Hand-over note: air-driven angle grinder for welding shops

I visited a group of fabrication shops that dress welds and remove rust and burrs all day. They want a compact two-handed angle grinder that runs on shop air. Grit, sparks and wet air are normal there; the lines carry a little oil. With their dealers we expect 20,000 a year.

What it must fit
- Depressed-centre discs, 100 mm with a 16 mm bore, 1 to 6 mm thick, marked 80 m/s, on an M10 x 1.5 spindle. Clamping to follow ISO 11148-7.
- Hose couplings with a G1/4 male stud, 12 mm of thread.
- Disc changes with the tools in their stores: a 17 mm spanner and a pin wrench with 3 mm pins at 20 mm centres.

Performance
- 6.2 bar at the tool, sometimes 8. Each drop can spare 700 L/min of free air.
- Free speed 10,000 to 12,000 rpm at 6.2 bar, and never above the disc's marking, even at 8 bar.
- At least 300 W at the disc.

Handling
- At most 1.6 kg without hose or coupling.
- At most 210 mm long without the disc. They work inside frames, so the head, with disc and guard, may be at most 100 mm high along the spindle.
- Gloved hands: grip and squeezed control together at most 50 mm deep.
- No more than 25 N at the end of the control to run it. Letting go must shut off the air by itself.
- Users lean on the side handle with up to 200 N at the middle of the hand.
- Exhaust must not blow on either hand.
- A fixed guard on the user's side.

Cost
The dealers' price leaves us about 45 euros factory cost. They will not pay for features that do not grind.

## Design

**What 11,000 rpm asks of the motor**

I aim for the middle of the speed band. At 11,000 rpm the 100 mm rim runs at π × 0.1 × 11,000 / 60 = 58 m/s. The 80 m/s marking corresponds to 15,280 rpm, so that is the ceiling at 8 bar.

A vane motor gives its power near half its free speed. 300 W at 5,500 rpm is 0.52 N·m at the disc.

The simplest layout puts the motor on the disc's own axis, without gears. A motor turning at 11,000 rpm must sweep much more air per turn than a geared one. Against the geared motor I settle on below, that is 1.77 times as much. Lengthening the 42 mm cylinder makes it 74 mm; with 20 mm of end plates and 30 mm from nose to guard edge, the head is 124 mm high. Fattening it instead, to about 47 mm, just reaches the 100 mm limit once it has a disc bearing and a cover, and it carries 1.77 times the motor steel. So the motor goes in the grip, and bevel gears turn the drive through 90 degrees.

The gears have 13 and 23 teeth, ratio 1.77, so the rotor turns at 19,460 rpm. A reduction of 2.5 would allow a smaller motor, but its 33-tooth crown gear would be 41 mm across at module 1.25 and could not enter through the 35 mm bearing seat.

The cylinder has a 27.5 mm bore, and the 24 mm rotor sits 1.68 mm off its centre. The largest chamber between two of the four vanes is about 69.5 mm² in section, so the motor sweeps 69.5 × 42 × 4 = 11.7 cm³ a turn, less the vanes' own volume. At 300 W the rotor needs 0.29 N·m, which is a mean pressure of about 1.6 bar. The cylinder is 35 mm outside. With 3.5 mm of aluminium round it, the grip is 42 mm.

**Holding the speed without a governor**

A governor is the obvious way to cap the speed, but it adds moving parts that the cost aim does not carry. I use a metering jet in the rear plate, a brass bush with a 4 mm hole, 12.6 mm² in area. As speed rises, the hole starves the motor until air and vane drag balance. Every passage before it is larger. The price is a free speed that depends on friction and line pressure, so each tool is checked before a disc goes on. A hole drilled in the plate could not be matched to its motor, so the jet slips into a seat, where the motor's gasket holds it, and can be swapped for another size. It lies inside, where a change of coupling cannot alter the disc's speed; for a swap, the head comes off and the motor is drawn out.

**Sealing the rotor's ends**

Only small gaps seal the rotor's ends: 0.04 mm a side. Bearing, plate and spacer together scatter by more than that, so one fixed spacer would let some rotors rub. I grind the spacer to 2.04 mm and add a shim picked from a set of 0.9 to 1.1 mm, after gauging the front bearing in its plate. The pinion clamps bearing, shim and spacer to the rotor. A wave washer between the rear plate and its bearing takes up the play.

The motor must also stay tight between body and head while the head still seats on the body. A 2 mm nitrile gasket under the rear plate is squeezed to 1.6 mm and pushes the stack against the head. It also seals the air passage.

**A valve that shuts by itself**

A valve lying along the grip would take 38 mm of length where a crosswise one takes 17 mm, making the tool 211 mm long and adding a linkage. So the valve lies across the tail, directly under the lever.

Its O-ring closes with the line pressure. One that closed against it would need a spring stronger than the air's 0.62 × π/4 × 7.5² = 27 N, and a broken spring would leave the tool running. Mine adds about 6.5 N when shut. The stem sits 21 mm from the lever's pin and the lever's end 72 mm, so opening takes about 34 × 21 / 72 = 10 N before seal friction. The lever has some idle swing, so the valve always shuts fully.

**Head, disc and handle**

If all 200 N reached the disc's rim along the spindle, the tilt would be 200 × 50 = 10,000 N·mm. Over the 46 mm between spindle bearings that is 217 N on each, an easy load: with a dynamic rating of about 2.3 kN, the smaller one would bear it for some 1,800 hours at 11,000 rpm. A 6202 sits near the disc, with a 606 at the far end. A retainer under the guard's screws holds the large bearing.

The disc sits on a flange driven by two flats on the spindle. Flange and nut both grip it on a ring from 22 to 29 mm. The direction of rotation makes grinding drag tighten the nut.

The handle's M8 stud enters a blind hole in the head. Loaded 46 mm from the boss, it sees 9,200 N·mm. Even if the stud took all of that in bending, its 6.5 mm thread core would reach about 350 MPa.

**Making 20,000 a year**

Body and head are die-cast A380 aluminium, at 2.7 g/cm³ against 7.2 for iron, which the mass limit needs. Casting also gives the air passage and gear case without drilling them from solid. It asks for draft, and for 0.5 mm of stock on the joint and nose faces. The seats are bored, then the outside polished.

The gears are moulded from steel powder, case-hardened, and ground on backs and bores. Straight teeth come finished from the mould; cut spiral teeth would run more quietly but cost a cutting operation per gear.

Rotor and cylinder are 42CrMo4, hardened and ground because the vanes rub. The end plates are ground C45. Flange, nut, inlet bushing and valve plug are turned from free-cutting steel and blackened. The jet is turned from brass. The inlet is a separate steel bushing, so that repeated coupling changes do not wear an aluminium thread.

Guard, retainer, deflector and lever are pressed from sheet, and the handle is moulded round its bolt and nut. Bearings, O-rings, pins, clips, washers, screws, key, screen, muffler and discs are bought.

**Putting it together**

Valve, screen, inlet and lever go into the body first. The motor is built as a unit: rotor, spacer, shim, front plate and pinion, then vanes, cylinder, rear plate, preload washer, bearing, jet and gasket. It slides into the body until its pin finds the hole in the floor. The head follows, centred by the 3 mm of front plate that stands into it, under four M5 screws. The spindle is built up with its gear and pressed into the head. Retainer, guard, muffler and deflector follow, then grease. After leak test, oiled running-in, speed test with any change of jet, and proof at 8 bar come flange, disc, nut and handle.

**Check against the brief**

- Disc and spindle: met. Discs of 1 to 6 mm are clamped, and the thickest still leaves 6 mm of nut on full thread.
- ISO 11148-7 clamping: both sides are relieved to grip on equal outer rings; conformity is to be tested.
- Coupling: met, with 13.5 mm of G1/4 thread for the 12 mm stud.
- Disc-change tools: met for spanners up to 7.5 mm thick, with flats of 16.8 mm and 3.5 mm pin holes at 20 mm centres.
- Free speed: to be tested. My estimates run from 8,700 to 13,300 rpm, depending on friction and leakage, so the band is not assured. That is why the hole is in a jet, swapped for another size when a run-in tool tests outside the band. Only the 4 mm size is drawn; trials must set the others and check power and air use with them.
- Speed at 8 bar: to be tested. The most pessimistic estimate is 14,700 rpm against 15,280, with the 4 mm hole. A larger jet, fitted to a stiff new motor, could pass that ceiling once the motor has run in, so every tool runs, oiled, until its speed settles before its jet is picked, and is then proved at 8 bar. A motor put back without its jet would be throttled only by the cast air passage, 16 mm² at its foot, and could also pass the ceiling. So whenever the motor has been out, in a repair too, the jet is checked and the proof at 8 bar repeated before a disc goes on.
- Power: to be tested; estimate 380 W.
- Air: to be tested; estimate 590 L/min running free at 6.2 bar. At 8 bar that grows to 590 × 9 / 7.2 = 740, over the 700 a drop can spare: a miss, open until a regulator or a smaller jet is settled or the buyer allows more.
- Mass: about 1.4 kg summed over the pieces; met against 1.6 kg, subject to weighing.
- Length: met, 190 mm of 210.
- Head height: met, 90.5 mm of 100, to the guard's edge.
- Grip with lever squeezed: met, 44.5 mm of 50.
- Lever force: to be tested. I expect 15 to 21 N at 6.2 bar with an oiled stem, and about 2 N more at 8 bar; a dry, bare one with a plain ring can exceed 25 N. The lever meets the stem aslant and presses it against its guide, so the stem has a baked-on PTFE film, 0.01 mm thick and within its 3.96 mm, and its ring is of self-lubricating nitrile, at some extra cost. Whether that is enough on a dry stem is not known; their drag has to be measured against this limit and the spring's return force.
- Self-closing: spring and pressure both shut the valve; to be tested with a dry, dirty stem.
- Handle load: one push leaves an ordinary 8.8 stud at 350 of its 640 MPa yield, before tightening. Daily leaning isn't shown: a thread can tire at much less, so preload and fatigue have to be worked out, and the stud thickened if they fail it; the moulding and the boss are to be tested.
- Exhaust: met by layout. It leaves opposite the side handle and is turned toward the head, away from the grip.
- Guard: met for place and cover, 7 mm clear of the rim; whether its 1.5 mm sheet holds a bursting disc is to be tested. It covers 182 degrees, as the skirt runs 1 mm past the disc's centre line on each side, for trimming and play. Ending 3 mm short of that line, it would cover 174 degrees, too few where rules allow no more than 180 degrees of open disc. One pressing serves all buyers.
- Grit, sparks and wet air: not shown. A screen guards the inlet and a ring the valve stem, but the 6202 has only metal shields toward the disc, and the motor's steel is bare. A contact seal and rust protection have to be settled, then tried.
- Cost: not costed; the pieces and the time for shims, running-in and jets have to be summed against the 45 euros before release. The missing governor, straight moulded gears, castings and pressed sheet serve it.

Other trade-offs: every motor needs its shim picked and some a second jet, the metering hole has no reserve for more power, the handle fits one side only, and the lever has no lock against accidental starting. That last one is a need missed, and cannot stay: the lever needs a sprung catch that the hand must release before it moves, at the price of extra parts. Its pivot, its spring and the stop it bears on have to be worked out for a gloved hand, within the 5.5 mm that the squeezed grip leaves below its 50 mm limit. The model that follows doesn't have the catch. It holds up the release, as do the air use at 8 bar, the handle stud's fatigue, the seal and rust protection, the cost sum, and the trials of the jet sizes, of the stem's drag and of the guard.

design.py (build123d, millimetres) builds the pieces and their assembly, and ends with product, the parts list, where each made piece names the folder of its shop programs. Its other words: bodies: what moves as one, the first standing still; joins: how the copies of a body hold; joints: a tree, each at 0 in the pose drawn; holds_by: the pair that keeps a setting, or hand, or load; stops: copies that meet at the end of a range; couples: gears, screws, belts and cables; followers: pushed along until they touch; springs: their two ends; order: each copy with the way it comes from, and how far; show: about six seconds of the product at work; stands: false if it is held, hung or bolted down; yearly: how many are made in a year; spec: the ratings, loads, sizes and flows of such a product. Part 1 of 2:

FILE: design.py
"""Pneumatic angle grinder for 100 mm discs: lever valve, four-vane motor, bevel gears."""
from functools import cache
from math import acos, cos, degrees, hypot, pi, radians, sin, sqrt, tan

from build123d import *


STOCK = 0.5  # on cast faces that are machined
PRESS, PLATE_PRESS, HEAD_PRESS = 0.005, 0.012, 0.02  # interference of a bearing's inner ring, and of its outer ring in steel and in warm aluminium
SLIP, STACK_PLAY = 0.04, 0.03  # taken off the valve stem and the jet, and off the motor's plates and cylinder
DRAFT = 3
B6202, B608, B606 = (15, 35, 11), (8, 22, 7), (6, 17, 6)  # bore, outside, width
MAIN_SEAT, SMALL_SEAT = B6202[1] - HEAD_PRESS, B606[1]  # both small bearings float in H7 seats
LEAD_IN, LEAD_ANGLE = 0.3, 30  # at the mouth of each seat

# Body, in heights over the inlet's mouth
GRIP_R, TAIL_Z, FLARE_Z, BODY_TOP = 21, 13, 114, 140.5
FLARE_R, LOBE_R, SCREW_X, SCREW_Y = 25, 4.7, 13.5, 20
FLUTE_W, FLUTE_PITCH, FLUTE_DEPTH, FLUTE_END = 4.4, 6.4, 0.7, 35
BADGE_Z, BADGE_D, BADGE_DEPTH, BADGE_CROWN, BADGE_R = 74, 25, 0.3, 0.8, 18
FLAT_Y, FLAT_TOP, LUG_W, LUG_ROOT = 18.3, 32, 15.6, -11.5
MOTOR_D, MOTOR_Z, WELL_Z, POCKET_Z = 35, 82, 31, 26
MOTOR_GASKET_T, MOTOR_GASKET_GAP = 2, 1.6  # it seals the air passage and presses the motor up against the head
FLOOR_Z = MOTOR_Z - MOTOR_GASKET_GAP
FEED_R, FEED_D = 13, 6  # cored air passage from valve to motor
PAD_Y, PAD_Z, PAD_SCREW_X = 25.5, 124.5, 14.3  # exhaust pad
HEAD_TAP_DEPTH, PAD_TAP_DEPTH = 10, 6.5
HEAD_SCREWS = [(x, y) for x in (-SCREW_X, SCREW_X) for y in (-SCREW_Y, SCREW_Y)]

# Inlet: G1/4 to ISO 228 for the hose coupling, deep enough for the 12 mm stud of ISO 1179; M16 x 1.5 into the body
G14_D, G14_PITCH, G14_DEPTH, INLET_AF = 13.16, 1.337, 13.5, 18
INLET_THREAD, INLET_PITCH, INLET_SEAL_Z, INLET_TAP_Z, SCREEN_Z, SCREEN_T = 16, 1.5, 17, 28.2, 30, 0.5
SUMP_D, SUMP_Z, RISER_X, RISER_D = 11.5, 31.6, 2.4, 6
CORD, GLAND_DEPTH, GLAND_W = 1.5, 1.2, 2.4  # O-rings of inlet and plug

# Throttle valve, along x; the stem is guided from the grip's skin to the bush's throat
VALVE_Z, STEM_D, TIP_R = 39, 4, 1.5
STROKE, OVERTRAVEL = 6.5, 0.7  # the lever lands on the grip before the stem reaches the plug
BUSH_D, BUSH_X, SEAT_X, THROAT_D, PORT_D, PORT_X = 12, -18, -1, 7, 4, -6.2
WIPER_CORD, WIPER_D, WIPER_W = 1, 5.6, 1.4  # O-ring that keeps air in and grit out of the bush
PLUG_X, PLUG_THREAD, PLUG_PITCH, PLUG_TAP_X, PLUG_D, PLUG_H, PLUG_FLOOR = 17, 14, 1, 8, 17, 3, 0.5
SLOT_W, SLOT_DEPTH = 1.5, 1.2
SEAL_ID, SEAL_CORD, SEAL_GAP, POPPET_D, POPPET_T = 5, 2.5, 2.1, 10, 1.4
SPRING_D, SPRING_WIRE, SPRING_COILS, SPRING_FREE = 7.5, 0.7, 7, 21
SPRING_X = SEAT_X + SEAL_GAP + POPPET_T
SPRING_L = PLUG_X + PLUG_FLOOR - SPRING_X

# Lever, about its pin
PIVOT_X, PIVOT_Z, PIN_D, EAR_HOLE_D = -15.5, 18, 3, 3.6  # the ears clear the ends of an ISO 8752 pin, 3.5 at most when free
LEVER_ANGLE, LEVER_OFF, LEVER_T, LEVER_W, LEVER_L, LEVER_BEND = 22.5, 6, 2, 20, 72, 1.6
LEVER_LEAN = (LEVER_OFF - PIVOT_X - GRIP_R) / LEVER_L  # its slope when the tip lies on the grip
LEVER_SWING = LEVER_ANGLE + degrees(LEVER_LEAN)  # the first 6 degrees are idle, so that the valve always shuts
EAR_ROOT = LEVER_W / 2 - LEVER_T - LEVER_BEND
EAR = [(LEVER_BEND - LEVER_OFF, -6), (0, -6, 4), (3.9, -0.8, 3), (2.5, 5, 3), (LEVER_BEND - LEVER_OFF, 8.5)]
BLADE = [(EAR_ROOT, EAR[0][1]), (EAR_ROOT, 10.5, 2), (LEVER_W / 2, 15, 6), (7.5, LEVER_L, 7)]  # notched beside the ears' bends

# Motor: about 19,500 rpm free at 6.2 bar, where the air that the metering hole passes just meets the vanes' drag
ROTOR_D, BORE_D, ECCENTRIC, MOTOR_L, END_GAP = 24, 27.5, 1.68, 42, 0.04
VANES, VANE_T, VANE_H, VANE_END_H, VANE_TIP_R, VANE_SLOT, SLOT_ROOT = 4, 2, 7.5, 5, 0.9, 2.1, 4.2
PLATE_T, PLATE_WEB, METERING_D, VENT_D, SPACER_D = 10, 3, 4, 2, 12
JET_D, JET_L = 6.5, 5  # the metering hole's jet; the holes before and after it are as wide as the inlet pocket, to leave room for larger sizes
SEAL_ANGLE, FEED_ANGLE, CUT_OFF_ANGLE, EXHAUST_ANGLE, VENT_ANGLE = 150, 180, 205, 65, 45  # where the rotor nears the bore; inlet; ports; the well's vent
POCKET_W, POCKET_DEPTH, KIDNEY_R, KIDNEY_W, KIDNEY_DEPTH, KIDNEY_ANGLE, KIDNEY_ARC = 5, 10, 6.5, 2.5, 1.2, 220, 45
PORTS, PORT_W, PORT_PITCH, PORT_FLOOR, CHANNEL_FLOOR = 3, 3, 12, 8.5, 15.3
DOWEL_D, DOWEL_HOLE_D, DOWEL_L, DOWEL_R, DOWEL_ANGLE, DOWEL_OUT = 2.5, 2.9, 20, 14.7, 150, 5
ROTOR_THREAD, ROTOR_PITCH, ROTOR_STUD, PILOT_L, ROTOR_CENTRE_D = 6, 1, 9.5, 2.5, 2
ROTOR_L, VANE_L = MOTOR_L - 2 * END_GAP, MOTOR_L - 0.2
PRELOAD_GAP = 0.8  # a wave washer draws the rotor rearward, as the pinion's thrust does, and takes up the play of both bearings
SHIM_T = 1  # sets the end gaps: picked from a graded set to suit the front bearing, gauged in its plate under that load; the bearing is drawn without play
SPACER_L = PLATE_WEB + END_GAP - SHIM_T
CYLINDER_Z = MOTOR_Z + PLATE_T
MOTOR_TOP = CYLINDER_Z + MOTOR_L + PLATE_T

# Bevel gears for 11,000 rpm at the disc, moulded from steel powder and case-hardened; backs and bores are ground true to the teeth
MODULE, PINION_TEETH, CROWN_TEETH, FACE_W, BACKLASH, PRESSURE_ANGLE = 1.25, 13, 23, 5, 0.1, 20
SHIFT = {PINION_TEETH: 0.3, CROWN_TEETH: -0.3}  # of the profile, in modules
CONE_L = MODULE * hypot(PINION_TEETH, CROWN_TEETH) / 2
CROWN_BORE, CROWN_FACE, KEY_W, KEY_L, KEY_AT, KEYSEAT_DEPTH = 10, 8.5, 3, 12, 16, 1.8

# Head and spindle, measured from where the two axes cross
AXIS_Z, GASKET_T, JOINT_GAP = 164, 0.5, 0.45  # the head seats on the body, over a hard fibre gasket
JOINT = BODY_TOP + JOINT_GAP - AXIS_Z
NOSE, NOSE_R, HEAD_BACK = 34.5, 25.5, 26
FRONT_SEAT, REAR_SEAT, RECESS_D, SCREW_HOLE_D = 8, -2.5, 10, 5.3
BOSS_Z, BOSS_D, STUD_D = -5.5, 19, 8
BOSS_Y, BOSS_TAP_DEPTH, GREASE_Y = 34, 14, 29  # the handle's hole is blind; the far one is the grease port
TAIL_BEARING, GUARD_PCD, GUARD_TAP_DEPTH = 14, 43, 9.5
SPINDLE_THREAD, SPINDLE_PITCH, SPINDLE_END, THREAD_END, CENTRE_D = 10, 1.5, 60, 47, 5.5  # M10 x 1.5 to ISO 261, the nose for 100 mm discs
COLLAR, COLLAR_D, DRIVE_AF, DRIVE_DEPTH = 43, 20, 12, 2  # its flats drive the inner flange
CLIP_D, CLIP_T, WAVE_T = 9.6, 1, 0.5  # groove for a circlip 10 x 1 to DIN 471, which goes on along the spindle, into the crown gear's dish
CLIP_BACK, CLIP_FRONT, CLIP_LUG, CLIP_HOLE_D, CLIP_GAP = 1.8, 1, 3.3, 1.5, 1.4  # its widths, the holes for the pliers, and its gap
DISC_D, DISC_BORE, DISC_T, DISC_HUB, DISC_DISH = 100, 16, 3, 52, 2.5  # type 27 wheel to ISO 603
NUT_D, NUT_T, NUT_HUB_D, NUT_PCD, NUT_HOLE_D, NUT_ANGLE, NUT_COUNTERSINK = 29, 5, 13, 20, 3.5, 60, 11
RELIEF_D, FLANGE_RELIEF, NUT_RELIEF = 22, 0.5, 1.5  # flange and nut grip the disc on an outer ring only, as ISO 11148-7 asks
SPIGOT_L, NUT_HUB_L, THINNEST_DISC = 2, 5, 1  # the nut's relief takes the spigot, so discs 1 to 6 thick are clamped
FLANGE_RIM, FLANGE_HUB_D, SPANNER_AF = 3.5, 22, 17  # flats for an ordinary spanner, clear of the guard's screws
RETAINER_R, RETAINER_T, RETAINER_HOLE, GUARD_HOLE_D = 26, 1.5, 27, 4.5
GUARD_R, GUARD_T, GUARD_DISH, GUARD_DEPTH, GUARD_BEND, GUARD_EDGE = 58.5, 1.5, 10, 28.5, 3, 1  # the edge lies past the disc's centre line
HANDLE_L, HANDLE_FLANGE_R, HANDLE_BORE = 95, 24.5, 14
HANDLE_FLOOR, BOLT_L, BOLT_SEAT, HANDLE_NUT = 36, 40, 28, (17, 1.2, 8)  # the nut's flange, flange height and height; it bears on the boss
DEFLECTOR, LOUVRE, DEFLECTOR_HOLE, MUFFLER = (37, 13, 0.8), (20, 8, 4), 4.5, (19.5, 9.5, 3)

UP = (Align.CENTER, Align.CENTER, Align.MIN)
DOWN = (Align.CENTER, Align.CENTER, Align.MAX)


def polar(r, angle):
    return r * cos(radians(angle)), r * sin(radians(angle))


def outline(points):
    """A face through (u, v) corners; a third number rounds that corner."""
    with BuildSketch() as sketch:
        turning = sum(a[0] * b[1] - a[1] * b[0] for a, b in zip(points, points[1:] + points[:1]))
        Polygon(*[p[:2] for p in (points if turning > 0 else points[::-1])], align=None)
        for u, v, radius in (p for p in points if len(p) == 3):
            fillet(sketch.vertices().sort_by_distance((u, v, 0))[0], radius)
    return sketch.sketch


def turned(profile):
    """An (r, z) outline revolved about z."""
    with BuildPart() as part:
        with BuildSketch(Plane.XZ):
            add(outline(profile))
        revolve(axis=Axis.Z)
    return part.part


def steps(start, *lengths):
    """The profile of a stepped bore: from start, each (diameter, end) in turn."""
    points = [(0, start)]
    for d, end in lengths:
        points += [(d / 2, points[-1][1]), (d / 2, end)]
    return points + [(0, points[-1][1])]


def groove(r, start, end):
    """The ring that a grooving tool takes away, down to r."""
    return turned([(r, start), (r + 3, start), (r + 3, end), (r, end)])


def lead_in(d, z, way):
    """The chamfer that lets an O-ring, a bearing or the motor into a bore."""
    end = z + way * LEAD_IN / tan(radians(LEAD_ANGLE))
    return turned([(0, z), (d / 2 + LEAD_IN, z), (d / 2, end), (0, end)])


def centre_hole(d, z, way):
    return turned([(0, z), (d / 2, z), (0, z + way * d / 2 / tan(radians(30)))])


def lobed(r):
    """The joint's outline: a circle with four screw bosses, drafted from the parting."""
    with BuildSketch() as sketch:
        with BuildLine():
            arc = CenterArc((SCREW_X, SCREW_Y), LOBE_R, DRAFT, 180 - 2 * DRAFT)
            foot = LOBE_R / cos(radians(DRAFT)) + SCREW_Y * tan(radians(DRAFT))
            Polyline(arc @ 1, (SCREW_X - foot, 0), (SCREW_X + foot, 0), arc @ 0)
        make_face()
        mirror(about=Plane.YZ)
        mirror(about=Plane.XZ)
        Circle(r)
        fillet([v for v in sketch.vertices() if abs(hypot(v.X, v.Y) - r) < 1e-4 and abs(v.Y) > 1], 2.5)
    return sketch.sketch


ALONG_X, PAD = Rot(0, 90, 0), Pos(0, PAD_Y, PAD_Z) * Rot(-90, 0, 0)
BORE_CENTRE = polar(-ECCENTRIC, SEAL_ANGLE)
DOWEL_AT, FEED_AT, VENT_AT = polar(DOWEL_R, DOWEL_ANGLE), polar(FEED_R, FEED_ANGLE), polar(FEED_R, VENT_ANGLE)
GUARD_SCREWS = [polar(GUARD_PCD / 2, 45 + 90 * k) for k in range(4)]
INLET_SEAL_D, PLUG_SEAL_D = INLET_THREAD - 2 + 2 * GLAND_DEPTH, PLUG_THREAD - 2 + 2 * GLAND_DEPTH


def core_pin(d, start, end):
    """A drafted pin of the die, d across where it enters."""
    return turned([(0, start), (d / 2, start), (d / 2 - 0.02 * abs(end - start), end), (0, end)])


@cache
def body_cores():
    """What the die's three slides leave hollow: from the joint face, from the tail, and the valve bore."""
    floor, top, tail = FLOOR_Z + STOCK, BODY_TOP + STOCK, TAIL_Z - STOCK
    valve = Pos(0, 0, VALVE_Z) * ALONG_X * core_pin(BUSH_D + 1, 50, BUSH_X + 1)
    with BuildPart() as upper:
        with BuildSketch(Plane.XY.offset(floor)):  # the well, less the rib for the air passage and the locating pin
            Circle(MOTOR_D / 2 - 2)
            with Locations(FEED_AT):
                Circle(FEED_D / 2 + 2, mode=Mode.SUBTRACT)
            SlotArc(CenterArc((0, 0), DOWEL_R, DOWEL_ANGLE, FEED_ANGLE - DOWEL_ANGLE), 6, mode=Mode.SUBTRACT)
        extrude(amount=WELL_Z - floor, taper=1)
        with BuildSketch(Plane.YZ):  # the valve's barrel crosses the well
            add(outline([(-9.8, WELL_Z - 1), (9.8, WELL_Z - 1), (9.2, VALVE_Z + 9, 8), (-9.2, VALVE_Z + 9, 8)]))
        extrude(amount=GRIP_R, both=True, mode=Mode.SUBTRACT)
        with BuildSketch(Plane.XZ):  # the wall behind the lever's scallops
            add(outline([(-GRIP_R, WELL_Z - 1), (LUG_ROOT + 3.5, WELL_Z - 1), (LUG_ROOT + 3, VALVE_Z, 2), (-GRIP_R, VALVE_Z + 4)]))
        extrude(amount=GRIP_R, both=True, mode=Mode.SUBTRACT)
        add(core_pin(MOTOR_D - 0.6, top, floor))
        add(Pos(FEED_AT) * core_pin(FEED_D, floor, VALVE_Z) - valve)  # this pin bears on the valve's core
        with Locations((*DOWEL_AT, floor)):  # a tapered hole that gathers the locating pin
            Cone(DOWEL_HOLE_D / 2, DOWEL_HOLE_D / 2 + 0.5, DOWEL_OUT, align=DOWN)
    with BuildPart() as lower:
        add(turned([(0, tail), (7, tail), (6.5, SCREEN_Z), (5.2, SCREEN_Z), (5, SUMP_Z - STOCK), (0, SUMP_Z - STOCK)]))
        with BuildSketch(Plane.XY.offset(tail)):  # pockets that keep the tail's walls even
            for r, middle, arc, width in ((13.5, 0, 45, 5), (13.5, 82, 50, 5), (13.5, -82, 50, 5), (11.4, 180, 36, 3.6)):
                SlotArc(CenterArc((0, 0), r, middle - arc / 2, arc), width)
        extrude(amount=POCKET_Z - tail, taper=1.5)
    leads = [Pos(*at, top) * Rot(180, 0, 90) * Cone(2, 1.4, HEAD_TAP_DEPTH + 2, align=UP) for at in HEAD_SCREWS]
    return [upper.part, *leads], lower.solids(), [valve]


@cache
def body_casting():
    stop = -PIVOT_X + LEVER_OFF / cos(radians(LEVER_ANGLE))  # the tail's bevel stops the lever's heel
    slope, tail, top = tan(radians(LEVER_ANGLE)), TAIL_Z - STOCK, BODY_TOP + STOCK
    with BuildPart() as casting:
        with BuildSketch(Plane.XY.offset(FLARE_Z)):
            add(lobed(FLARE_R))
        extrude(amount=top - FLARE_Z)
        add(turned([(0, FLARE_Z), (GRIP_R, FLARE_Z), (26, FLARE_Z + 7.5, 10), (29.3, FLARE_Z + 18, 20), (29.3, top), (0, top)]), mode=Mode.INTERSECT)
        add(turned([(0, tail), (stop - (PIVOT_Z - tail) * slope, tail), (GRIP_R, PIVOT_Z - (stop - GRIP_R) / slope), (GRIP_R, FLARE_Z), (0, FLARE_Z)]))
        # flutes and badge recess
        with BuildPart(mode=Mode.SUBTRACT):
            with BuildSketch(Plane.XZ):
                for column, start in ((0.5, 15.5), (1.5, 13)):
                    with Locations((0, BADGE_Z)), GridLocations(2 * column * FLUTE_PITCH, start + FLUTE_END, 2, 2):
                        SlotOverall(FLUTE_END - start, FLUTE_W, rotation=90)
            extrude(amount=GRIP_R + 1, both=True)
            Cylinder(GRIP_R - FLUTE_DEPTH, top, align=UP, mode=Mode.SUBTRACT)
        with BuildPart(mode=Mode.SUBTRACT):
            with Locations(Plane.XZ.offset(GRIP_R - 7) * Pos(0, BADGE_Z)):
                Cone(BADGE_D / 2 - 1, BADGE_D / 2 + 0.5, 8, align=UP)
            with BuildSketch(Plane.YZ * Pos(0, BADGE_Z)):  # the badge is domed
                with BuildLine():
                    half, rim = BADGE_D / 2 + 1, BADGE_DEPTH + BADGE_CROWN - GRIP_R
                    dome = ThreePointArc((rim, -half), (rim - BADGE_CROWN, 0), (rim, half))
                    axis = BADGE_DEPTH + BADGE_R - GRIP_R
                    Polyline(dome @ 1, (axis, half), (axis, -half), dome @ 0)
                make_face()
            revolve(axis=Axis((0, axis, 0), (0, 0, 1)), mode=Mode.SUBTRACT)
            mirror(about=Plane.XZ)
        # flats at the tail, and the scallops that leave the lever's lug
        with BuildPart(mode=Mode.SUBTRACT):
            with BuildSketch(Plane.YZ):
                add(outline([(-FLAT_Y, 0), (-FLAT_Y, FLAT_TOP + 1, 5), (-FLAT_Y - 5, FLAT_TOP + 7), (-FLAT_Y - 5, 0)]))
            extrude(amount=GRIP_R, both=True)
            with BuildSketch(Plane.XZ.offset(LUG_W / 2)):
                add(outline([(LUG_ROOT, 0), (LUG_ROOT, FLAT_TOP + 3, 5), (-GRIP_R, FLAT_TOP + 6), (-GRIP_R, 0)]))
            extrude(amount=GRIP_R, dir=(0.03, -1, 0.03))
            mirror(about=Plane.XZ)
        # exhaust pad, window and the muffler's seat
        with BuildSketch(Plane.XZ.offset(-PAD_Y) * Pos(0, PAD_Z)):
            RectangleRounded(*DEFLECTOR[:2], 3)
        extrude(amount=15, taper=-DRAFT)
        with BuildSketch(Plane.XZ.offset(-PAD_Y) * Pos(0, PAD_Z)):
            RectangleRounded(LOUVRE[0] - 4, LOUVRE[1], 2)
        extrude(amount=14, taper=DRAFT, mode=Mode.SUBTRACT)
        with BuildSketch(Plane.XZ.offset(-PAD_Y) * Pos(0, PAD_Z)):
            RectangleRounded(MUFFLER[0] + 0.5, MUFFLER[1] + 0.5, 2)
        extrude(amount=MUFFLER[2], taper=DRAFT, mode=Mode.SUBTRACT)
        with Locations(PAD), GridLocations(2 * PAD_SCREW_X, 0, 2, 1):
            add(core_pin(3.1, 0, -PAD_TAP_DEPTH - 1), mode=Mode.SUBTRACT)
        add([core for slide in body_cores() for core in slide], mode=Mode.SUBTRACT)
    return casting.part

def make_body():
    with BuildPart() as body:
        add(body_casting())
        split(bisect_by=Plane.XY.offset(TAIL_Z))
        split(bisect_by=Plane.XY.offset(BODY_TOP), keep=Keep.BOTTOM)
        with Locations((0, 0, BODY_TOP)):
            Hole(MOTOR_D / 2, BODY_TOP - FLOOR_Z)
            with Locations(*HEAD_SCREWS):
                Hole(2.5, HEAD_TAP_DEPTH)
                Hole(2.1, HEAD_TAP_DEPTH + 1.5)
        add(lead_in(MOTOR_D, BODY_TOP, -1), mode=Mode.SUBTRACT)
        inlet = (INLET_SEAL_D, INLET_SEAL_Z + GLAND_W), (INLET_THREAD, INLET_TAP_Z), (INLET_THREAD - INLET_PITCH, SCREEN_Z + SCREEN_T), (SUMP_D, SUMP_Z)
        add([turned(steps(TAIL_Z, *inlet)), lead_in(INLET_SEAL_D, TAIL_Z, 1)], mode=Mode.SUBTRACT)
        with Locations((RISER_X, 0, SUMP_Z)):
            Cylinder(RISER_D / 2, VALVE_Z - SUMP_Z, align=UP, mode=Mode.SUBTRACT)
        valve = (PLUG_D + 0.5, PLUG_X), (PLUG_SEAL_D, PLUG_X - GLAND_W), (PLUG_THREAD, PLUG_TAP_X), (PLUG_THREAD - PLUG_PITCH, SEAT_X), (BUSH_D, BUSH_X), (STEM_D, -GRIP_R - 1)
        with Locations(Pos(0, 0, VALVE_Z) * ALONG_X):
            add([turned(steps(GRIP_R + 1, *valve)), lead_in(PLUG_SEAL_D, PLUG_X, -1)], mode=Mode.SUBTRACT)
        with Locations(Plane.XZ * Pos(PIVOT_X, PIVOT_Z)):
            Cylinder(PIN_D / 2, LEVER_W, mode=Mode.SUBTRACT)
        with Locations(PAD), GridLocations(2 * PAD_SCREW_X, 0, 2, 1):
            Hole(2, PAD_TAP_DEPTH)
            Hole(1.65, PAD_TAP_DEPTH + 1.5)
    return body.part


@cache
def head_cores():
    """What the die's two slides leave hollow: the gear case; the pinion's room, leads for the screws and pockets that keep the walls even."""
    nose, seat, end = -NOSE - STOCK, B6202[2] - NOSE - STOCK, TAIL_BEARING + B606[2]
    funnel = [(SMALL_SEAT / 2 + 1, TAIL_BEARING - 2), (SMALL_SEAT / 2 - 0.3, TAIL_BEARING)]  # leads the small bearing into its seat
    case = turned([(0, nose), (17.2, nose), (16.7, seat), (15.9, seat), (15.4, -7), (14.8, 5), (13, TAIL_BEARING - 2, 1.5), *funnel,
                   (SMALL_SEAT / 2 - 0.7, end), (6.5, end), (6, end + 2, 1), (0, end + 2)])
    joint, step = JOINT - STOCK, MOTOR_TOP - AXIS_Z - STOCK
    room = turned([(0, joint), (17.1, joint), (16.8, step), (15.5, step), (13.4, -5), (0, -5)])
    leads = [Pos(at) * core_pin(SCREW_HOLE_D - 0.4, joint, JOINT + 18) for at in HEAD_SCREWS]
    pockets = [Pos(polar(21.2, side * angle)) * core_pin(3.6, joint, JOINT + depth) for angle, depth in ((20, 13), (75, 11), (105, 11), (145, 8)) for side in (1, -1)]
    return ALONG_X * case, room, leads + pockets

@cache
def head_casting():
    nose, joint, top = -NOSE - STOCK, JOINT - STOCK, REAR_SEAT + 2
    with BuildPart() as casting:
        for z, r in ((joint, FLARE_R), (JOINT + 10, FLARE_R - 0.6), (top, FLARE_R - 2.5)):
            with BuildSketch(Plane.XY.offset(z)):
                add(lobed(r))
        loft()
        with BuildSketch(Plane.YZ):  # draft on the rear screws' seats
            add(outline([(-30, top - 1.8), (0, top - 0.3), (30, top - 1.8), (30, top + 1), (-30, top + 1)]))
        extrude(amount=30, both=True, mode=Mode.SUBTRACT)
        add(ALONG_X * turned([(0, nose), (NOSE_R, nose), (NOSE_R, -14, 40), (15.6, HEAD_BACK - 1, 7), (1.5, HEAD_BACK), (0, HEAD_BACK)]))
        split(bisect_by=Plane.XY.offset(joint))
        with Locations(Plane.XZ * Pos(0, BOSS_Z)):  # the handle's boss
            add(turned([(0, -GREASE_Y), (BOSS_D / 2, -GREASE_Y, 1), (BOSS_D / 2 + 2, 0), (BOSS_D / 2, BOSS_Y, 1), (0, BOSS_Y)]))
            add([core_pin(6.5, BOSS_Y, BOSS_Y - BOSS_TAP_DEPTH - 1.5), core_pin(6.5, -GREASE_Y, -10)], mode=Mode.SUBTRACT)
        case, room, pins = head_cores()
        add([case, room, *pins], mode=Mode.SUBTRACT)
    return casting.part


def make_head():
    with BuildPart() as head:
        add(head_casting())
        split(bisect_by=Plane.XY.offset(JOINT))
        split(bisect_by=Plane.YZ.offset(-NOSE))
        add([turned(steps(JOINT, (MOTOR_D, MOTOR_TOP - AXIS_Z))), lead_in(MOTOR_D, JOINT, 1)], mode=Mode.SUBTRACT)
        with Locations(ALONG_X):
            add(turned(steps(-NOSE, (MAIN_SEAT, B6202[2] - NOSE), (SMALL_SEAT, TAIL_BEARING + B606[2] + STOCK))), mode=Mode.SUBTRACT)
            add(lead_in(MAIN_SEAT, -NOSE, 1), mode=Mode.SUBTRACT)
            with Locations(*GUARD_SCREWS):
                add(turned(steps(-NOSE, (4, GUARD_TAP_DEPTH - NOSE), (3.3, GUARD_TAP_DEPTH + 1.5 - NOSE))), mode=Mode.SUBTRACT)
        for x, y in HEAD_SCREWS:
            with Locations((x, y)):
                add(turned(steps(NOSE_R, (RECESS_D, FRONT_SEAT if x < 0 else REAR_SEAT), (SCREW_HOLE_D, JOINT))), mode=Mode.SUBTRACT)
        with Locations(Plane.XZ * Pos(0, BOSS_Z)):
            add(turned(steps(BOSS_Y, (STUD_D, BOSS_Y - BOSS_TAP_DEPTH), (6.8, BOSS_Y - BOSS_TAP_DEPTH - 2))), mode=Mode.SUBTRACT)
            Cylinder(STUD_D / 2, GREASE_Y, align=DOWN, mode=Mode.SUBTRACT)
    return head.part


def make_gasket():
    with BuildPart() as gasket:
        with BuildSketch():
            add(lobed(FLARE_R))
            Circle(MOTOR_D / 2 + LEAD_IN, mode=Mode.SUBTRACT)
            with Locations(*HEAD_SCREWS):
                Circle(SCREW_HOLE_D / 2, mode=Mode.SUBTRACT)
        extrude(amount=GASKET_T)
    return gasket.part


MOTOR_GASKET_D, MOTOR_GASKET_BORE, MOTOR_GASKET_HOLE = MOTOR_D - 0.2, SMALL_SEAT + 0.4, POCKET_W


def make_motor_gasket():
    with BuildPart() as gasket:
        with BuildSketch():
            Circle(MOTOR_GASKET_D / 2)
            Circle(MOTOR_GASKET_BORE / 2, mode=Mode.SUBTRACT)
            with Locations(FEED_AT, VENT_AT):
                Circle(MOTOR_GASKET_HOLE / 2, mode=Mode.SUBTRACT)
            SlotCenterPoint(polar(MOTOR_D / 2, DOWEL_ANGLE), DOWEL_AT, 3, mode=Mode.SUBTRACT)  # notch for the locating pin
        extrude(amount=MOTOR_GASKET_T)
    return gasket.part


HANDLE_HOLLOW = [(0, HANDLE_FLOOR), (HANDLE_BORE / 2 - 0.8, HANDLE_FLOOR, 2), (HANDLE_BORE / 2, HANDLE_L), (0, HANDLE_L)]


def make_handle():
    with BuildPart() as handle:
        add(turned([(0, HANDLE_NUT[1]), (HANDLE_NUT[0] / 2, HANDLE_NUT[1]), (HANDLE_FLANGE_R, 2, 1), (HANDLE_FLANGE_R, 4.8, 1), (10.2, 7, 8), (13.6, 41, 150),
                    (10.3, 79, 60), (10.8, 87, 8), (12.3, HANDLE_L - 3, 2), (12, HANDLE_L, 1), (0, HANDLE_L)]))
        add(turned(HANDLE_HOLLOW), mode=Mode.SUBTRACT)
        add([make_handle_nut(), Pos(0, 0, BOLT_SEAT) * make_bolt()], mode=Mode.SUBTRACT)
    return handle.part


def guard_section(inside):
    """One face of the drawn guard, from hub to rim."""
    t = GUARD_T * inside
    return [(0, t), (NOSE_R + 1, t, 5), (GUARD_R - t, GUARD_DISH + t, GUARD_BEND + GUARD_T - t), (GUARD_R - t, GUARD_DEPTH)]


def make_guard():
    with BuildPart() as guard:
        add(turned(guard_section(0) + guard_section(1)[::-1]))
        with BuildSketch():
            edge = [(GUARD_EDGE, GUARD_R + 1), (GUARD_EDGE, GUARD_R - 5), (6, 18)]
            add(outline([(-GUARD_R - 1, GUARD_R + 1), *edge, *[(x, -y) for x, y in edge[::-1]], (-GUARD_R - 1, -GUARD_R - 1)]))
            Circle(NOSE_R)
            Circle(RETAINER_HOLE / 2, mode=Mode.SUBTRACT)
            with Locations(*GUARD_SCREWS):
                Circle(GUARD_HOLE_D / 2, mode=Mode.SUBTRACT)
        extrude(amount=GUARD_DEPTH, mode=Mode.INTERSECT)
        with BuildSketch(Plane.XZ):  # the rim's two corners are round
            add(outline([(GUARD_EDGE, GUARD_DEPTH - 6), (GUARD_EDGE, GUARD_DEPTH, 5), (GUARD_EDGE - 6, GUARD_DEPTH), (GUARD_EDGE - 6, GUARD_DEPTH + 1), (GUARD_EDGE + 3, GUARD_DEPTH + 1), (GUARD_EDGE + 3, GUARD_DEPTH - 6)]))
        extrude(amount=GUARD_R + 1, both=True, mode=Mode.SUBTRACT)
    return guard.part


def make_retainer():
    with BuildPart() as retainer:
        with BuildSketch():
            Circle(RETAINER_R)
            Circle(RETAINER_HOLE / 2, mode=Mode.SUBTRACT)
            with Locations(*GUARD_SCREWS):
                Circle(GUARD_HOLE_D / 2, mode=Mode.SUBTRACT)
        extrude(amount=RETAINER_T)
    return retainer.part


def make_deflector():
    (length, width, t), (l, w, h) = DEFLECTOR, LOUVRE
    with BuildPart() as deflector:
        with BuildSketch():
            RectangleRounded(length, width, 3)
            with GridLocations(2 * PAD_SCREW_X, 0, 2, 1):
                Circle(DEFLECTOR_HOLE / 2, mode=Mode.SUBTRACT)
        extrude(amount=t)
        for z, mode in ((t, Mode.ADD), (0, Mode.SUBTRACT)):  # the louvre opens toward the head
            with BuildPart(mode=mode):
                with BuildSketch(Plane.YZ):
                    add(outline([(-w / 2, z), (w / 2, z), (-w / 2, z + h)]))
                extrude(amount=l / 2, both=True)
                with BuildSketch(Plane.XZ):
                    add(outline([(-l / 2, z), (l / 2, z), (l / 2 - h, z + h), (h - l / 2, z + h)]))
                extrude(amount=w, both=True, mode=Mode.INTERSECT)
    return deflector.part


def make_lever():
    with BuildPart() as lever:
        with BuildSketch(Plane.XZ.offset(LEVER_W / 2 - LEVER_T)):
            add(outline(EAR))
            Circle(EAR_HOLE_D / 2, mode=Mode.SUBTRACT)
        extrude(amount=LEVER_T)
        with BuildSketch(Plane.XY.offset(EAR[0][1]) * Pos(EAR[0][0], -EAR_ROOT)):
            Circle(LEVER_BEND + LEVER_T)
            Circle(LEVER_BEND, mode=Mode.SUBTRACT)
            Rectangle(LEVER_W, LEVER_W, align=Align.MAX, mode=Mode.INTERSECT)
        extrude(amount=EAR[-1][1] - EAR[0][1])
        mirror(about=Plane.XZ)
        with BuildSketch(Plane.YZ.offset(-LEVER_OFF)):
            add(outline(BLADE + [(-y, *rest) for y, *rest in BLADE[::-1]]))
        extrude(amount=-LEVER_T)
    return lever.part


INLET_MOUTH = [(8.5, 0), (8.7, 0.2), (8.7, 3), (11.2, 4.4)]
INLET_NECK_R, INLET_THREAD_END = INLET_SEAL_D / 2 - 0.05, INLET_TAP_Z - 2.5  # the neck carries the O-ring past the end of the G1/4 hole
INLET_SHANK = [(INLET_NECK_R, TAIL_Z), (INLET_NECK_R, INLET_SEAL_Z + 1), (INLET_THREAD / 2, INLET_SEAL_Z + 2), (INLET_THREAD / 2, INLET_THREAD_END), (7, INLET_THREAD_END + 1), (7, SCREEN_Z)]
INLET_GROOVE = (INLET_THREAD / 2 - 1, INLET_SEAL_Z, INLET_SEAL_Z + GLAND_W)
INLET_BORE, INLET_TAP_D, INLET_TAP_DEPTH = 9, 11.8, G14_DEPTH + 2.1


def make_inlet():
    with BuildPart() as inlet:
        with BuildSketch():
            RegularPolygon(INLET_AF / 2, 6, major_radius=False)
        extrude(amount=SCREEN_Z)
        add(turned([(0, 0), *INLET_MOUTH, (INLET_AF, TAIL_Z), *INLET_SHANK, (0, SCREEN_Z)]), mode=Mode.INTERSECT)
        add(groove(*INLET_GROOVE), mode=Mode.SUBTRACT)
        add(turned(steps(0, (G14_D, G14_DEPTH), (INLET_TAP_D, INLET_TAP_DEPTH), (INLET_BORE, SCREEN_Z))), mode=Mode.SUBTRACT)
    return inlet.part


BUSH_L, BUSH_R = SEAT_X - BUSH_X, BUSH_D / 2 + 0.015
BUSH_OUTSIDE = [(BUSH_R - 0.3, 0), (BUSH_R, 0.6), (BUSH_R, BUSH_L)]
BUSH_GROOVE, GUIDE_L = (4.8, 2.5, BUSH_L - 3), 9.5


def make_bush():
    with BuildPart() as bush:
        add(turned([(0, 0), *BUSH_OUTSIDE, (0, BUSH_L)]))
        add(groove(*BUSH_GROOVE), mode=Mode.SUBTRACT)
        add(turned(steps(0, (WIPER_D, WIPER_W), (STEM_D, GUIDE_L), (THROAT_D, BUSH_L))), mode=Mode.SUBTRACT)
        with Locations(Plane.XZ * Pos(0, PORT_X - BUSH_X)):
            Cylinder(PORT_D / 2, 2 * BUSH_D, mode=Mode.SUBTRACT)
    return bush.part


STEM_R, STEM_TAIL = (STEM_D - SLIP) / 2, PLUG_X + PLUG_FLOOR - STROKE - OVERTRAVEL - SEAT_X
STEM_TIP = PIVOT_X - LEVER_OFF + LEVER_LEAN * (VALVE_Z - PIVOT_Z) - STROKE - SEAT_X
STEM = [(0, STEM_TIP), (STEM_R, STEM_TIP, TIP_R), (STEM_R, -2.5), (THROAT_D / 2 - 0.1, -1), (THROAT_D / 2 - 0.1, -0.5), (SEAL_ID / 2, -0.5), (SEAL_ID / 2, SEAL_GAP),
        (POPPET_D / 2, SEAL_GAP), (POPPET_D / 2, SEAL_GAP + POPPET_T), (2.5, SEAL_GAP + POPPET_T), (2.5, STEM_TAIL), (0, STEM_TAIL)]


def make_stem():
    with BuildPart() as stem:
        add(turned(STEM))
    return stem.part


PLUG_END, PLUG_POCKET = -7, 8
PLUG_OUTSIDE = [(PLUG_THREAD / 2 - 0.7, PLUG_END), (PLUG_THREAD / 2, PLUG_END + 0.7), (PLUG_THREAD / 2, -GLAND_W), (PLUG_THREAD / 2 - 1, -GLAND_W), (PLUG_THREAD / 2 - 1, 0),
                (PLUG_D / 2, 0), (PLUG_D / 2, PLUG_H)]


def make_plug():
    with BuildPart() as plug:
        add(turned([(0, PLUG_END), *PLUG_OUTSIDE, (0, PLUG_H)]))
        add(turned(steps(PLUG_END, (PLUG_POCKET, PLUG_FLOOR))), mode=Mode.SUBTRACT)
        with Locations((0, 0, PLUG_H)):
            Box(PLUG_D + 1, SLOT_W, SLOT_DEPTH, align=DOWN, mode=Mode.SUBTRACT)
    return plug.part


STACK_R, STACK_CHAMFER = (MOTOR_D - STACK_PLAY) / 2, 0.4
FRONT_DOWEL_Z = MOTOR_L + PLATE_T - 1 - DOWEL_L  # a second pin ties the front plate to the cylinder, so that the motor can be turned to its place
REAR_DOWEL_DEPTH, FRONT_DOWEL_DEPTH = DOWEL_L - DOWEL_OUT - PLATE_T + 1, MOTOR_L - FRONT_DOWEL_Z + 1


def make_cylinder():
    with BuildPart() as cylinder:
        Cylinder(STACK_R, MOTOR_L, align=UP)
        chamfer(cylinder.edges().filter_by(GeomType.CIRCLE).sort_by(Axis.Z)[0], STACK_CHAMFER)
        with Locations(BORE_CENTRE):
            Hole(BORE_D / 2)
        with Locations(DOWEL_AT):
            Hole(DOWEL_HOLE_D / 2, REAR_DOWEL_DEPTH)
        with Locations((*DOWEL_AT, MOTOR_L)):
            Hole(DOWEL_HOLE_D / 2, FRONT_DOWEL_DEPTH)
        with BuildSketch():  # inlet pocket
            SlotArc(CenterArc((0, 0), FEED_R, FEED_ANGLE, CUT_OFF_ANGLE - FEED_ANGLE), POCKET_W)
        extrude(amount=POCKET_DEPTH, mode=Mode.SUBTRACT)
        with BuildSketch(Plane.YZ.rotated((0, 0, EXHAUST_ANGLE)).offset(PORT_FLOOR) * Pos(0, MOTOR_L / 2)):  # exhaust ports
            with GridLocations(0, PORT_PITCH, 1, PORTS):
                Rectangle(MOTOR_D, PORT_W)
        extrude(amount=STACK_R, mode=Mode.SUBTRACT)
        with BuildSketch(Plane.YZ.rotated((0, 0, EXHAUST_ANGLE)).offset(CHANNEL_FLOOR) * Pos(0, MOTOR_L / 2)):  # and the flat that joins them
            Rectangle(MOTOR_D, (PORTS - 1) * PORT_PITCH)
        extrude(amount=STACK_R, mode=Mode.SUBTRACT)
    return cylinder.part


PINION_SEAT, NECK_L = ROTOR_L + SPACER_L + SHIM_T + B608[2], END_GAP + PLATE_WEB + PRELOAD_GAP
PILOT_END, ROTOR_END, ROTOR_TAIL = PINION_SEAT + PILOT_L, PINION_SEAT + ROTOR_STUD, -NECK_L - B606[2]  # the front journal runs on, and centres the pinion
REAR_JOURNAL, FRONT_JOURNAL, NECK_D = B606[0] + PRESS, B608[0] + PRESS, 8
ROTOR = [(0, ROTOR_TAIL), (REAR_JOURNAL / 2 - 0.4, ROTOR_TAIL), (REAR_JOURNAL / 2, ROTOR_TAIL + 0.4), (REAR_JOURNAL / 2, -NECK_L), (NECK_D / 2, -NECK_L), (NECK_D / 2, 0),
         (ROTOR_D / 2, 0), (ROTOR_D / 2, ROTOR_L), (FRONT_JOURNAL / 2, ROTOR_L), (FRONT_JOURNAL / 2, PILOT_END - 0.3), (FRONT_JOURNAL / 2 - 0.3, PILOT_END),
         (ROTOR_THREAD / 2, PILOT_END), (ROTOR_THREAD / 2, ROTOR_END - 0.7), (ROTOR_THREAD / 2 - 0.7, ROTOR_END), (0, ROTOR_END)]
ROTOR_RELIEF = (ROTOR_THREAD / 2 - 0.65, PILOT_END, PILOT_END + 1.5)


def make_rotor():
    with BuildPart() as rotor:
        add(turned(ROTOR))
        add([groove(*ROTOR_RELIEF), centre_hole(ROTOR_CENTRE_D, ROTOR_TAIL, 1), centre_hole(ROTOR_CENTRE_D, ROTOR_END, -1)], mode=Mode.SUBTRACT)
        with PolarLocations(SLOT_ROOT, VANES):
            Box(ROTOR_D, VANE_SLOT, ROTOR_L, align=(Align.MIN, Align.CENTER, Align.MIN), mode=Mode.SUBTRACT)
    return rotor.part


VANE_BACK = [(-VANE_END_H, 0), (-VANE_H, 10), (-VANE_H, VANE_L - 10), (-VANE_END_H, VANE_L)]  # relieved, to let air under it


def make_vane():
    with BuildPart() as vane:
        with BuildSketch(Plane.XZ):
            add(outline([(0, 0), *VANE_BACK, (0, VANE_L)]))
        extrude(amount=VANE_T / 2, both=True)
        fillet(vane.edges().filter_by(Axis.Z).group_by(Axis.X)[-1], VANE_TIP_R)
    return vane.part


def plate_bore(hole, seat):
    """Shaft hole, a relief for the inner ring, and the bearing's seat with its lead-in."""
    return [*steps(0, (hole, PLATE_WEB - 0.5), (seat - 5, PLATE_WEB), (seat, PLATE_T - 0.5))[:-1], (seat / 2 + LEAD_IN, PLATE_T), (0, PLATE_T)]


FRONT_PLATE_SEAT = B608[1] - PLATE_PRESS

FRONT_BORE, REAR_BORE = plate_bore(SPACER_D + 0.2, FRONT_PLATE_SEAT), plate_bore(NECK_D + 0.6, SMALL_SEAT)
PLATE_OUTSIDE = [(STACK_R, 0), (STACK_R, PLATE_T - STACK_CHAMFER), (STACK_R - STACK_CHAMFER, PLATE_T)]


def make_front_plate():
    with BuildPart() as plate:
        add(turned([(0, 0), *PLATE_OUTSIDE, (0, PLATE_T)]))
        add(turned(FRONT_BORE), mode=Mode.SUBTRACT)
        with Locations(DOWEL_AT):
            Hole(DOWEL_D / 2)
    return plate.part


def make_rear_plate():
    with BuildPart() as plate:
        add(turned([(0, 0), *[(r, -z) for r, z in PLATE_OUTSIDE], (0, -PLATE_T)]))
        add(turned([(r, -z) for r, z in REAR_BORE]), mode=Mode.SUBTRACT)
        with Locations(FEED_AT):
            Hole(POCKET_W / 2)
        with Locations((*FEED_AT, -PLATE_T)):  # the jet's seat
            Cylinder(JET_D / 2, JET_L, align=UP, mode=Mode.SUBTRACT)
        with Locations(VENT_AT):  # lets air that passes the bearing out with the exhaust
            Hole(VENT_D / 2)
        with Locations(DOWEL_AT):
            Hole(DOWEL_D / 2)
        with BuildSketch():  # groove that leads air under the vanes; it runs aslant, so that they bridge it
            SlotArc(CenterArc((0, 0), KIDNEY_R, KIDNEY_ANGLE - KIDNEY_ARC / 2, KIDNEY_ARC), KIDNEY_W)
            SlotCenterPoint((Vector(FEED_AT) + polar(KIDNEY_R, KIDNEY_ANGLE)) / 2, FEED_AT, KIDNEY_W)
        extrude(amount=-KIDNEY_DEPTH, mode=Mode.SUBTRACT)
    return plate.part


def ring(bore, outside, width):
    with BuildPart() as part:
        Cylinder(outside / 2, width, align=UP)
        Hole(bore / 2)
    return part.part


SPACER_BORE = B608[0] + 0.1


def make_spacer():
    return ring(SPACER_BORE, SPACER_D, SPACER_L)


def make_jet():
    return ring(METERING_D, JET_D - SLIP, JET_L)


def on_cone(teeth, along, out):
    """(r, z) of a point that lies along a gear's pitch cone from its apex, and out from it."""
    s = MODULE * teeth / 2 / CONE_L
    c = sqrt(1 - s * s)
    return along * s + out * c, along * c - out * s


def back_cone(teeth):
    """The two ends of a gear's back cone: at the teeth's tips, and under their roots."""
    return on_cone(teeth, CONE_L, (SHIFT[teeth] + 1) * MODULE), on_cone(teeth, CONE_L, (SHIFT[teeth] - 1.25) * MODULE - 0.4)

def bevel_gear(teeth, back):
    """A blank that runs from the toe round the teeth to the points back, less its involute tooth spaces."""
    toe, shift = 1 - FACE_W / CONE_L, SHIFT[teeth] * MODULE
    tip, root = MODULE + shift, 1.25 * MODULE - shift
    r, z = on_cone(teeth, CONE_L, 0)
    pitch = r * CONE_L / z  # radius of the spur gear that the back cone unrolls to
    base = pitch * cos(radians(PRESSURE_ANGLE))
    involute = lambda radius: tan(acos(base / radius)) - acos(base / radius)
    half = lambda radius: ((pi * MODULE + BACKLASH) / 4 - shift * tan(radians(PRESSURE_ANGLE))) / pitch + involute(radius) - involute(pitch)
    low, high = max(base + 0.05, pitch + shift - MODULE), pitch + tip + 0.4
    flank = [(k * cos(half(k)) - pitch, k * sin(half(k))) for k in (low + (high - low) * i / 4 for i in range(5))]
    foot = (-root, flank[0][1] - 0.15 * (flank[0][0] + root))
    with BuildPart() as space:
        for k in (toe - 0.1, 1.1):
            with BuildSketch(Plane((k * r, 0, k * z), x_dir=(z, 0, -r), z_dir=(r, 0, z))):
                with BuildLine():
                    Spline(*[(k * u, k * v) for u, v in flank])
                    Polyline(*[(k * u, k * v) for u, v in (flank[0], foot, (foot[0], 0))])
                    Line((k * flank[-1][0], k * flank[-1][1]), (k * flank[-1][0], 0))
                    mirror(about=Plane.XZ)
                make_face()
        loft(ruled=True)
    with BuildPart() as gear:
        add(turned([on_cone(teeth, toe * CONE_L, -toe * root - 0.3), on_cone(teeth, toe * CONE_L, toe * tip), *back_cone(teeth), *back]))
        with PolarLocations(0, teeth):
            add(space.part, mode=Mode.SUBTRACT)
    return gear.part


PINION_BACK, PINION_FACE, PINION_AF = AXIS_Z - MOTOR_TOP, 10.7, 11
PILOT_D, PILOT_Z = FRONT_JOURNAL + 0.015, PINION_BACK - PILOT_L - 0.5
CROWN_BACK = NOSE - B6202[2]


def make_pinion(bore=ROTOR_THREAD, pilot=PILOT_D):
    with BuildPart() as pinion:
        add(bevel_gear(PINION_TEETH, [(6.6, PINION_BACK - 0.8), (6.1, PINION_BACK - 0.8), (6, PINION_BACK), (0, PINION_BACK), (0, PINION_FACE), (4.2, PINION_FACE)]))
        add(turned(steps(0, (bore, PILOT_Z), (pilot, PINION_BACK))), mode=Mode.SUBTRACT)
        with Locations((0, 0, 15.3)), GridLocations(0, PINION_AF + 4, 1, 2):  # spanner flats
            Box(20, 4, 5, align=UP, mode=Mode.SUBTRACT)
    return pinion.part


def make_crown(bore=CROWN_BORE):
    with BuildPart() as crown:
        add(bevel_gear(CROWN_TEETH, [(9.7, 13, 1.5), (9.5, CROWN_BACK), (0, CROWN_BACK), (0, CROWN_FACE), (8.5, CROWN_FACE)]))
        Hole(bore / 2)
        Box(CROWN_BORE / 2 + 1.4, KEY_W + 0.1, 2 * CROWN_BACK, align=(Align.MIN, Align.CENTER, Align.MIN), mode=Mode.SUBTRACT)  # for a key to DIN 6885, with play for the mould's scatter
    return crown.part


MAIN_JOURNAL, GEAR_SEAT, FLATS_AF = B6202[0] + PRESS, CROWN_BORE - 0.02, DRIVE_AF - 0.1
FLATS_L = DRIVE_DEPTH + 0.5
CLIP_Z, CLIP_GROOVE, SPINDLE_TAIL = CROWN_FACE - WAVE_T, CLIP_T + 0.1, -TAIL_BEARING - B606[2]
SPINDLE_SEATS = [(REAR_JOURNAL / 2 - 0.4, SPINDLE_TAIL), (REAR_JOURNAL / 2, SPINDLE_TAIL + 0.4), (REAR_JOURNAL / 2, -TAIL_BEARING), (4.5, -TAIL_BEARING), (4.5, 4), (GEAR_SEAT / 2, 5),
                 (GEAR_SEAT / 2, CROWN_BACK + 0.5), (MAIN_JOURNAL / 2 - 0.4, CROWN_BACK + 0.5), (MAIN_JOURNAL / 2, CROWN_BACK + 1.2), (MAIN_JOURNAL / 2, NOSE)]
SPINDLE_NOSE = [(SPINDLE_THREAD / 2, COLLAR), (SPINDLE_THREAD / 2, SPINDLE_END - 1), (SPINDLE_THREAD / 2 - 1, SPINDLE_END)]


def make_spindle():
    with BuildPart() as spindle:
        add(turned([(0, SPINDLE_TAIL), *SPINDLE_SEATS, (COLLAR_D / 2, NOSE), (COLLAR_D / 2, COLLAR), *SPINDLE_NOSE, (0, SPINDLE_END)]))
        add([groove(CLIP_D / 2, CLIP_Z - CLIP_GROOVE, CLIP_Z), centre_hole(CENTRE_D, SPINDLE_END, -1)], mode=Mode.SUBTRACT)
        with Locations((0, 0, COLLAR)), GridLocations(FLATS_AF + 5, 0, 2, 1):
            Box(5, COLLAR_D, FLATS_L, align=DOWN, mode=Mode.SUBTRACT)
        with BuildSketch(Plane.YZ.offset(GEAR_SEAT / 2 - KEYSEAT_DEPTH) * Pos(0, KEY_AT)):
            SlotOverall(KEY_L, KEY_W, rotation=90)
        extrude(amount=KEY_W, mode=Mode.SUBTRACT)
    return spindle.part


FLANGE_T, FLANGE_AF = DISC_HUB - COLLAR, SPANNER_AF - 0.2
FLANGE_HUB = [(FLANGE_HUB_D / 2, -DRIVE_DEPTH), (FLANGE_HUB_D / 2, FLANGE_T - FLANGE_RIM), (NUT_D / 2, FLANGE_T - FLANGE_RIM)]
FLANGE_FACE = [(NUT_D / 2, FLANGE_T), (DISC_BORE / 2 - 0.05, FLANGE_T), (DISC_BORE / 2 - 0.05, FLANGE_T + SPIGOT_L)]
FLANGE_BORE = (SPINDLE_THREAD + 0.1, FLANGE_T + THINNEST_DISC - NUT_HUB_L - 0.5), (NUT_HUB_D + 0.3, FLANGE_T + SPIGOT_L)


def make_flange():
    with BuildPart() as flange:
        add(turned([(0, -DRIVE_DEPTH), *FLANGE_HUB, *FLANGE_FACE, (0, FLANGE_T + SPIGOT_L)]))
        add(turned(steps(-DRIVE_DEPTH, *FLANGE_BORE)), mode=Mode.SUBTRACT)
        with Locations((0, 0, FLANGE_T - FLANGE_RELIEF)):
            add(ring(DISC_BORE, RELIEF_D, FLANGE_RELIEF), mode=Mode.SUBTRACT)
        Box(DRIVE_AF + 0.1, NUT_D, DRIVE_DEPTH, align=DOWN, mode=Mode.SUBTRACT)  # takes the spindle's flats
        with Locations((0, 0, FLANGE_T - FLANGE_RIM)), GridLocations(FLANGE_AF + 4, 0, 2, 1):  # spanner flats
            Box(4, NUT_D, FLANGE_T, align=DOWN, mode=Mode.SUBTRACT)
    return flange.part


NUT_OUTSIDE = [(NUT_HUB_D / 2, -NUT_HUB_L), (NUT_HUB_D / 2, 0), (NUT_D / 2, 0), (NUT_D / 2, NUT_T - 0.6), (NUT_D / 2 - 0.6, NUT_T)]


def make_nut():
    with BuildPart() as nut:
        add(turned([(0, -NUT_HUB_L), *NUT_OUTSIDE, (0, NUT_T)]))
        add(ring(NUT_HUB_D, RELIEF_D, NUT_RELIEF), mode=Mode.SUBTRACT)
        with Locations((0, 0, NUT_T)):
            CounterSinkHole(SPINDLE_THREAD / 2, NUT_COUNTERSINK / 2, counter_sink_angle=90)
        with PolarLocations(NUT_PCD / 2, 2):
            Hole(NUT_HOLE_D / 2)
    return nut.part


# Bought parts
def make_disc():
    back = [(DISC_BORE / 2, 0), (17, 0, 4), (22, DISC_DISH, 4), (DISC_D / 2, DISC_DISH, 0.5)]
    return turned(back + [(p[0], p[1] + DISC_T, *p[2:]) for p in back[::-1]])


def make_bolt():
    with BuildPart() as bolt:
        with BuildSketch():
            RegularPolygon(6.5, 6, major_radius=False)
        extrude(amount=5.3)
        Cylinder(STUD_D / 2, BOLT_L, align=DOWN)
    return bolt.part


def make_handle_nut():
    flange_d, flange_h, height = HANDLE_NUT
    with BuildPart() as nut:
        with BuildSketch():
            RegularPolygon(6.5, 6, major_radius=False)
        extrude(amount=height)
        Cylinder(flange_d / 2, flange_h, align=UP)
        Hole(STUD_D / 2)
    return nut.part


def socket_screw(d, length, head_d, head_h, key, button=False):
    with BuildPart() as screw:
        head = [(head_d / 2, 0.15 * head_h), (0.42 * head_d, 0.55 * head_h, d / 2), (0.7 * key, head_h)] if button else [(head_d / 2, head_h, 0.5)]
        add(turned([(0, -length), (0.4 * d, -length), (d / 2, 0.1 * d - length), (d / 2, 0), (head_d / 2, 0), *head, (0, head_h)]))
        with BuildSketch(Plane.XY.offset(head_h)):
            RegularPolygon(key / 2, 6, major_radius=False)
        extrude(amount=-0.55 * head_h, mode=Mode.SUBTRACT)
    return screw.part


def bearing(bore, outside, width):
    """Inner and outer ring."""
    middle = bore + 0.32 * (outside - bore)
    return ring(bore, middle, width), ring(middle + 0.6, outside, width)


def slit_ring(bore, outside, width, slit):
    with BuildPart() as part:
        add(ring(bore, outside, width))
        Box(outside, slit, width, align=(Align.MIN, Align.CENTER, Align.MIN), mode=Mode.SUBTRACT)
    return part.part


def make_circlip():
    with BuildPart() as clip:
        with BuildSketch():
            with Locations(((CLIP_FRONT - CLIP_BACK) / 2, 0)):
                Circle((CLIP_D + CLIP_FRONT + CLIP_BACK) / 2)
            with PolarLocations((CLIP_D + CLIP_LUG) / 2, 2, -20, 40, endpoint=True):
                Circle(CLIP_LUG / 2 - 0.05)
                Circle(CLIP_HOLE_D / 2, mode=Mode.SUBTRACT)
            Circle(CLIP_D / 2, mode=Mode.SUBTRACT)
            Rectangle(CLIP_D, CLIP_GAP, align=(Align.MIN, Align.CENTER), mode=Mode.SUBTRACT)
        extrude(amount=CLIP_T)
    return clip.part


def o_ring(bore, cord):
    return Torus((bore + cord) / 2, cord / 2)


def make_screen():  # a fine woven mesh
    with BuildPart() as screen:
        with BuildSketch():
            Circle(7)
            with Locations(*[p for p in GridLocations(1.5, 1.5, 7, 7) if p.position.length < 4.8]):
                Rectangle(1.2, 1.2, mode=Mode.SUBTRACT)
        extrude(amount=SCREEN_T)
    return screen.part
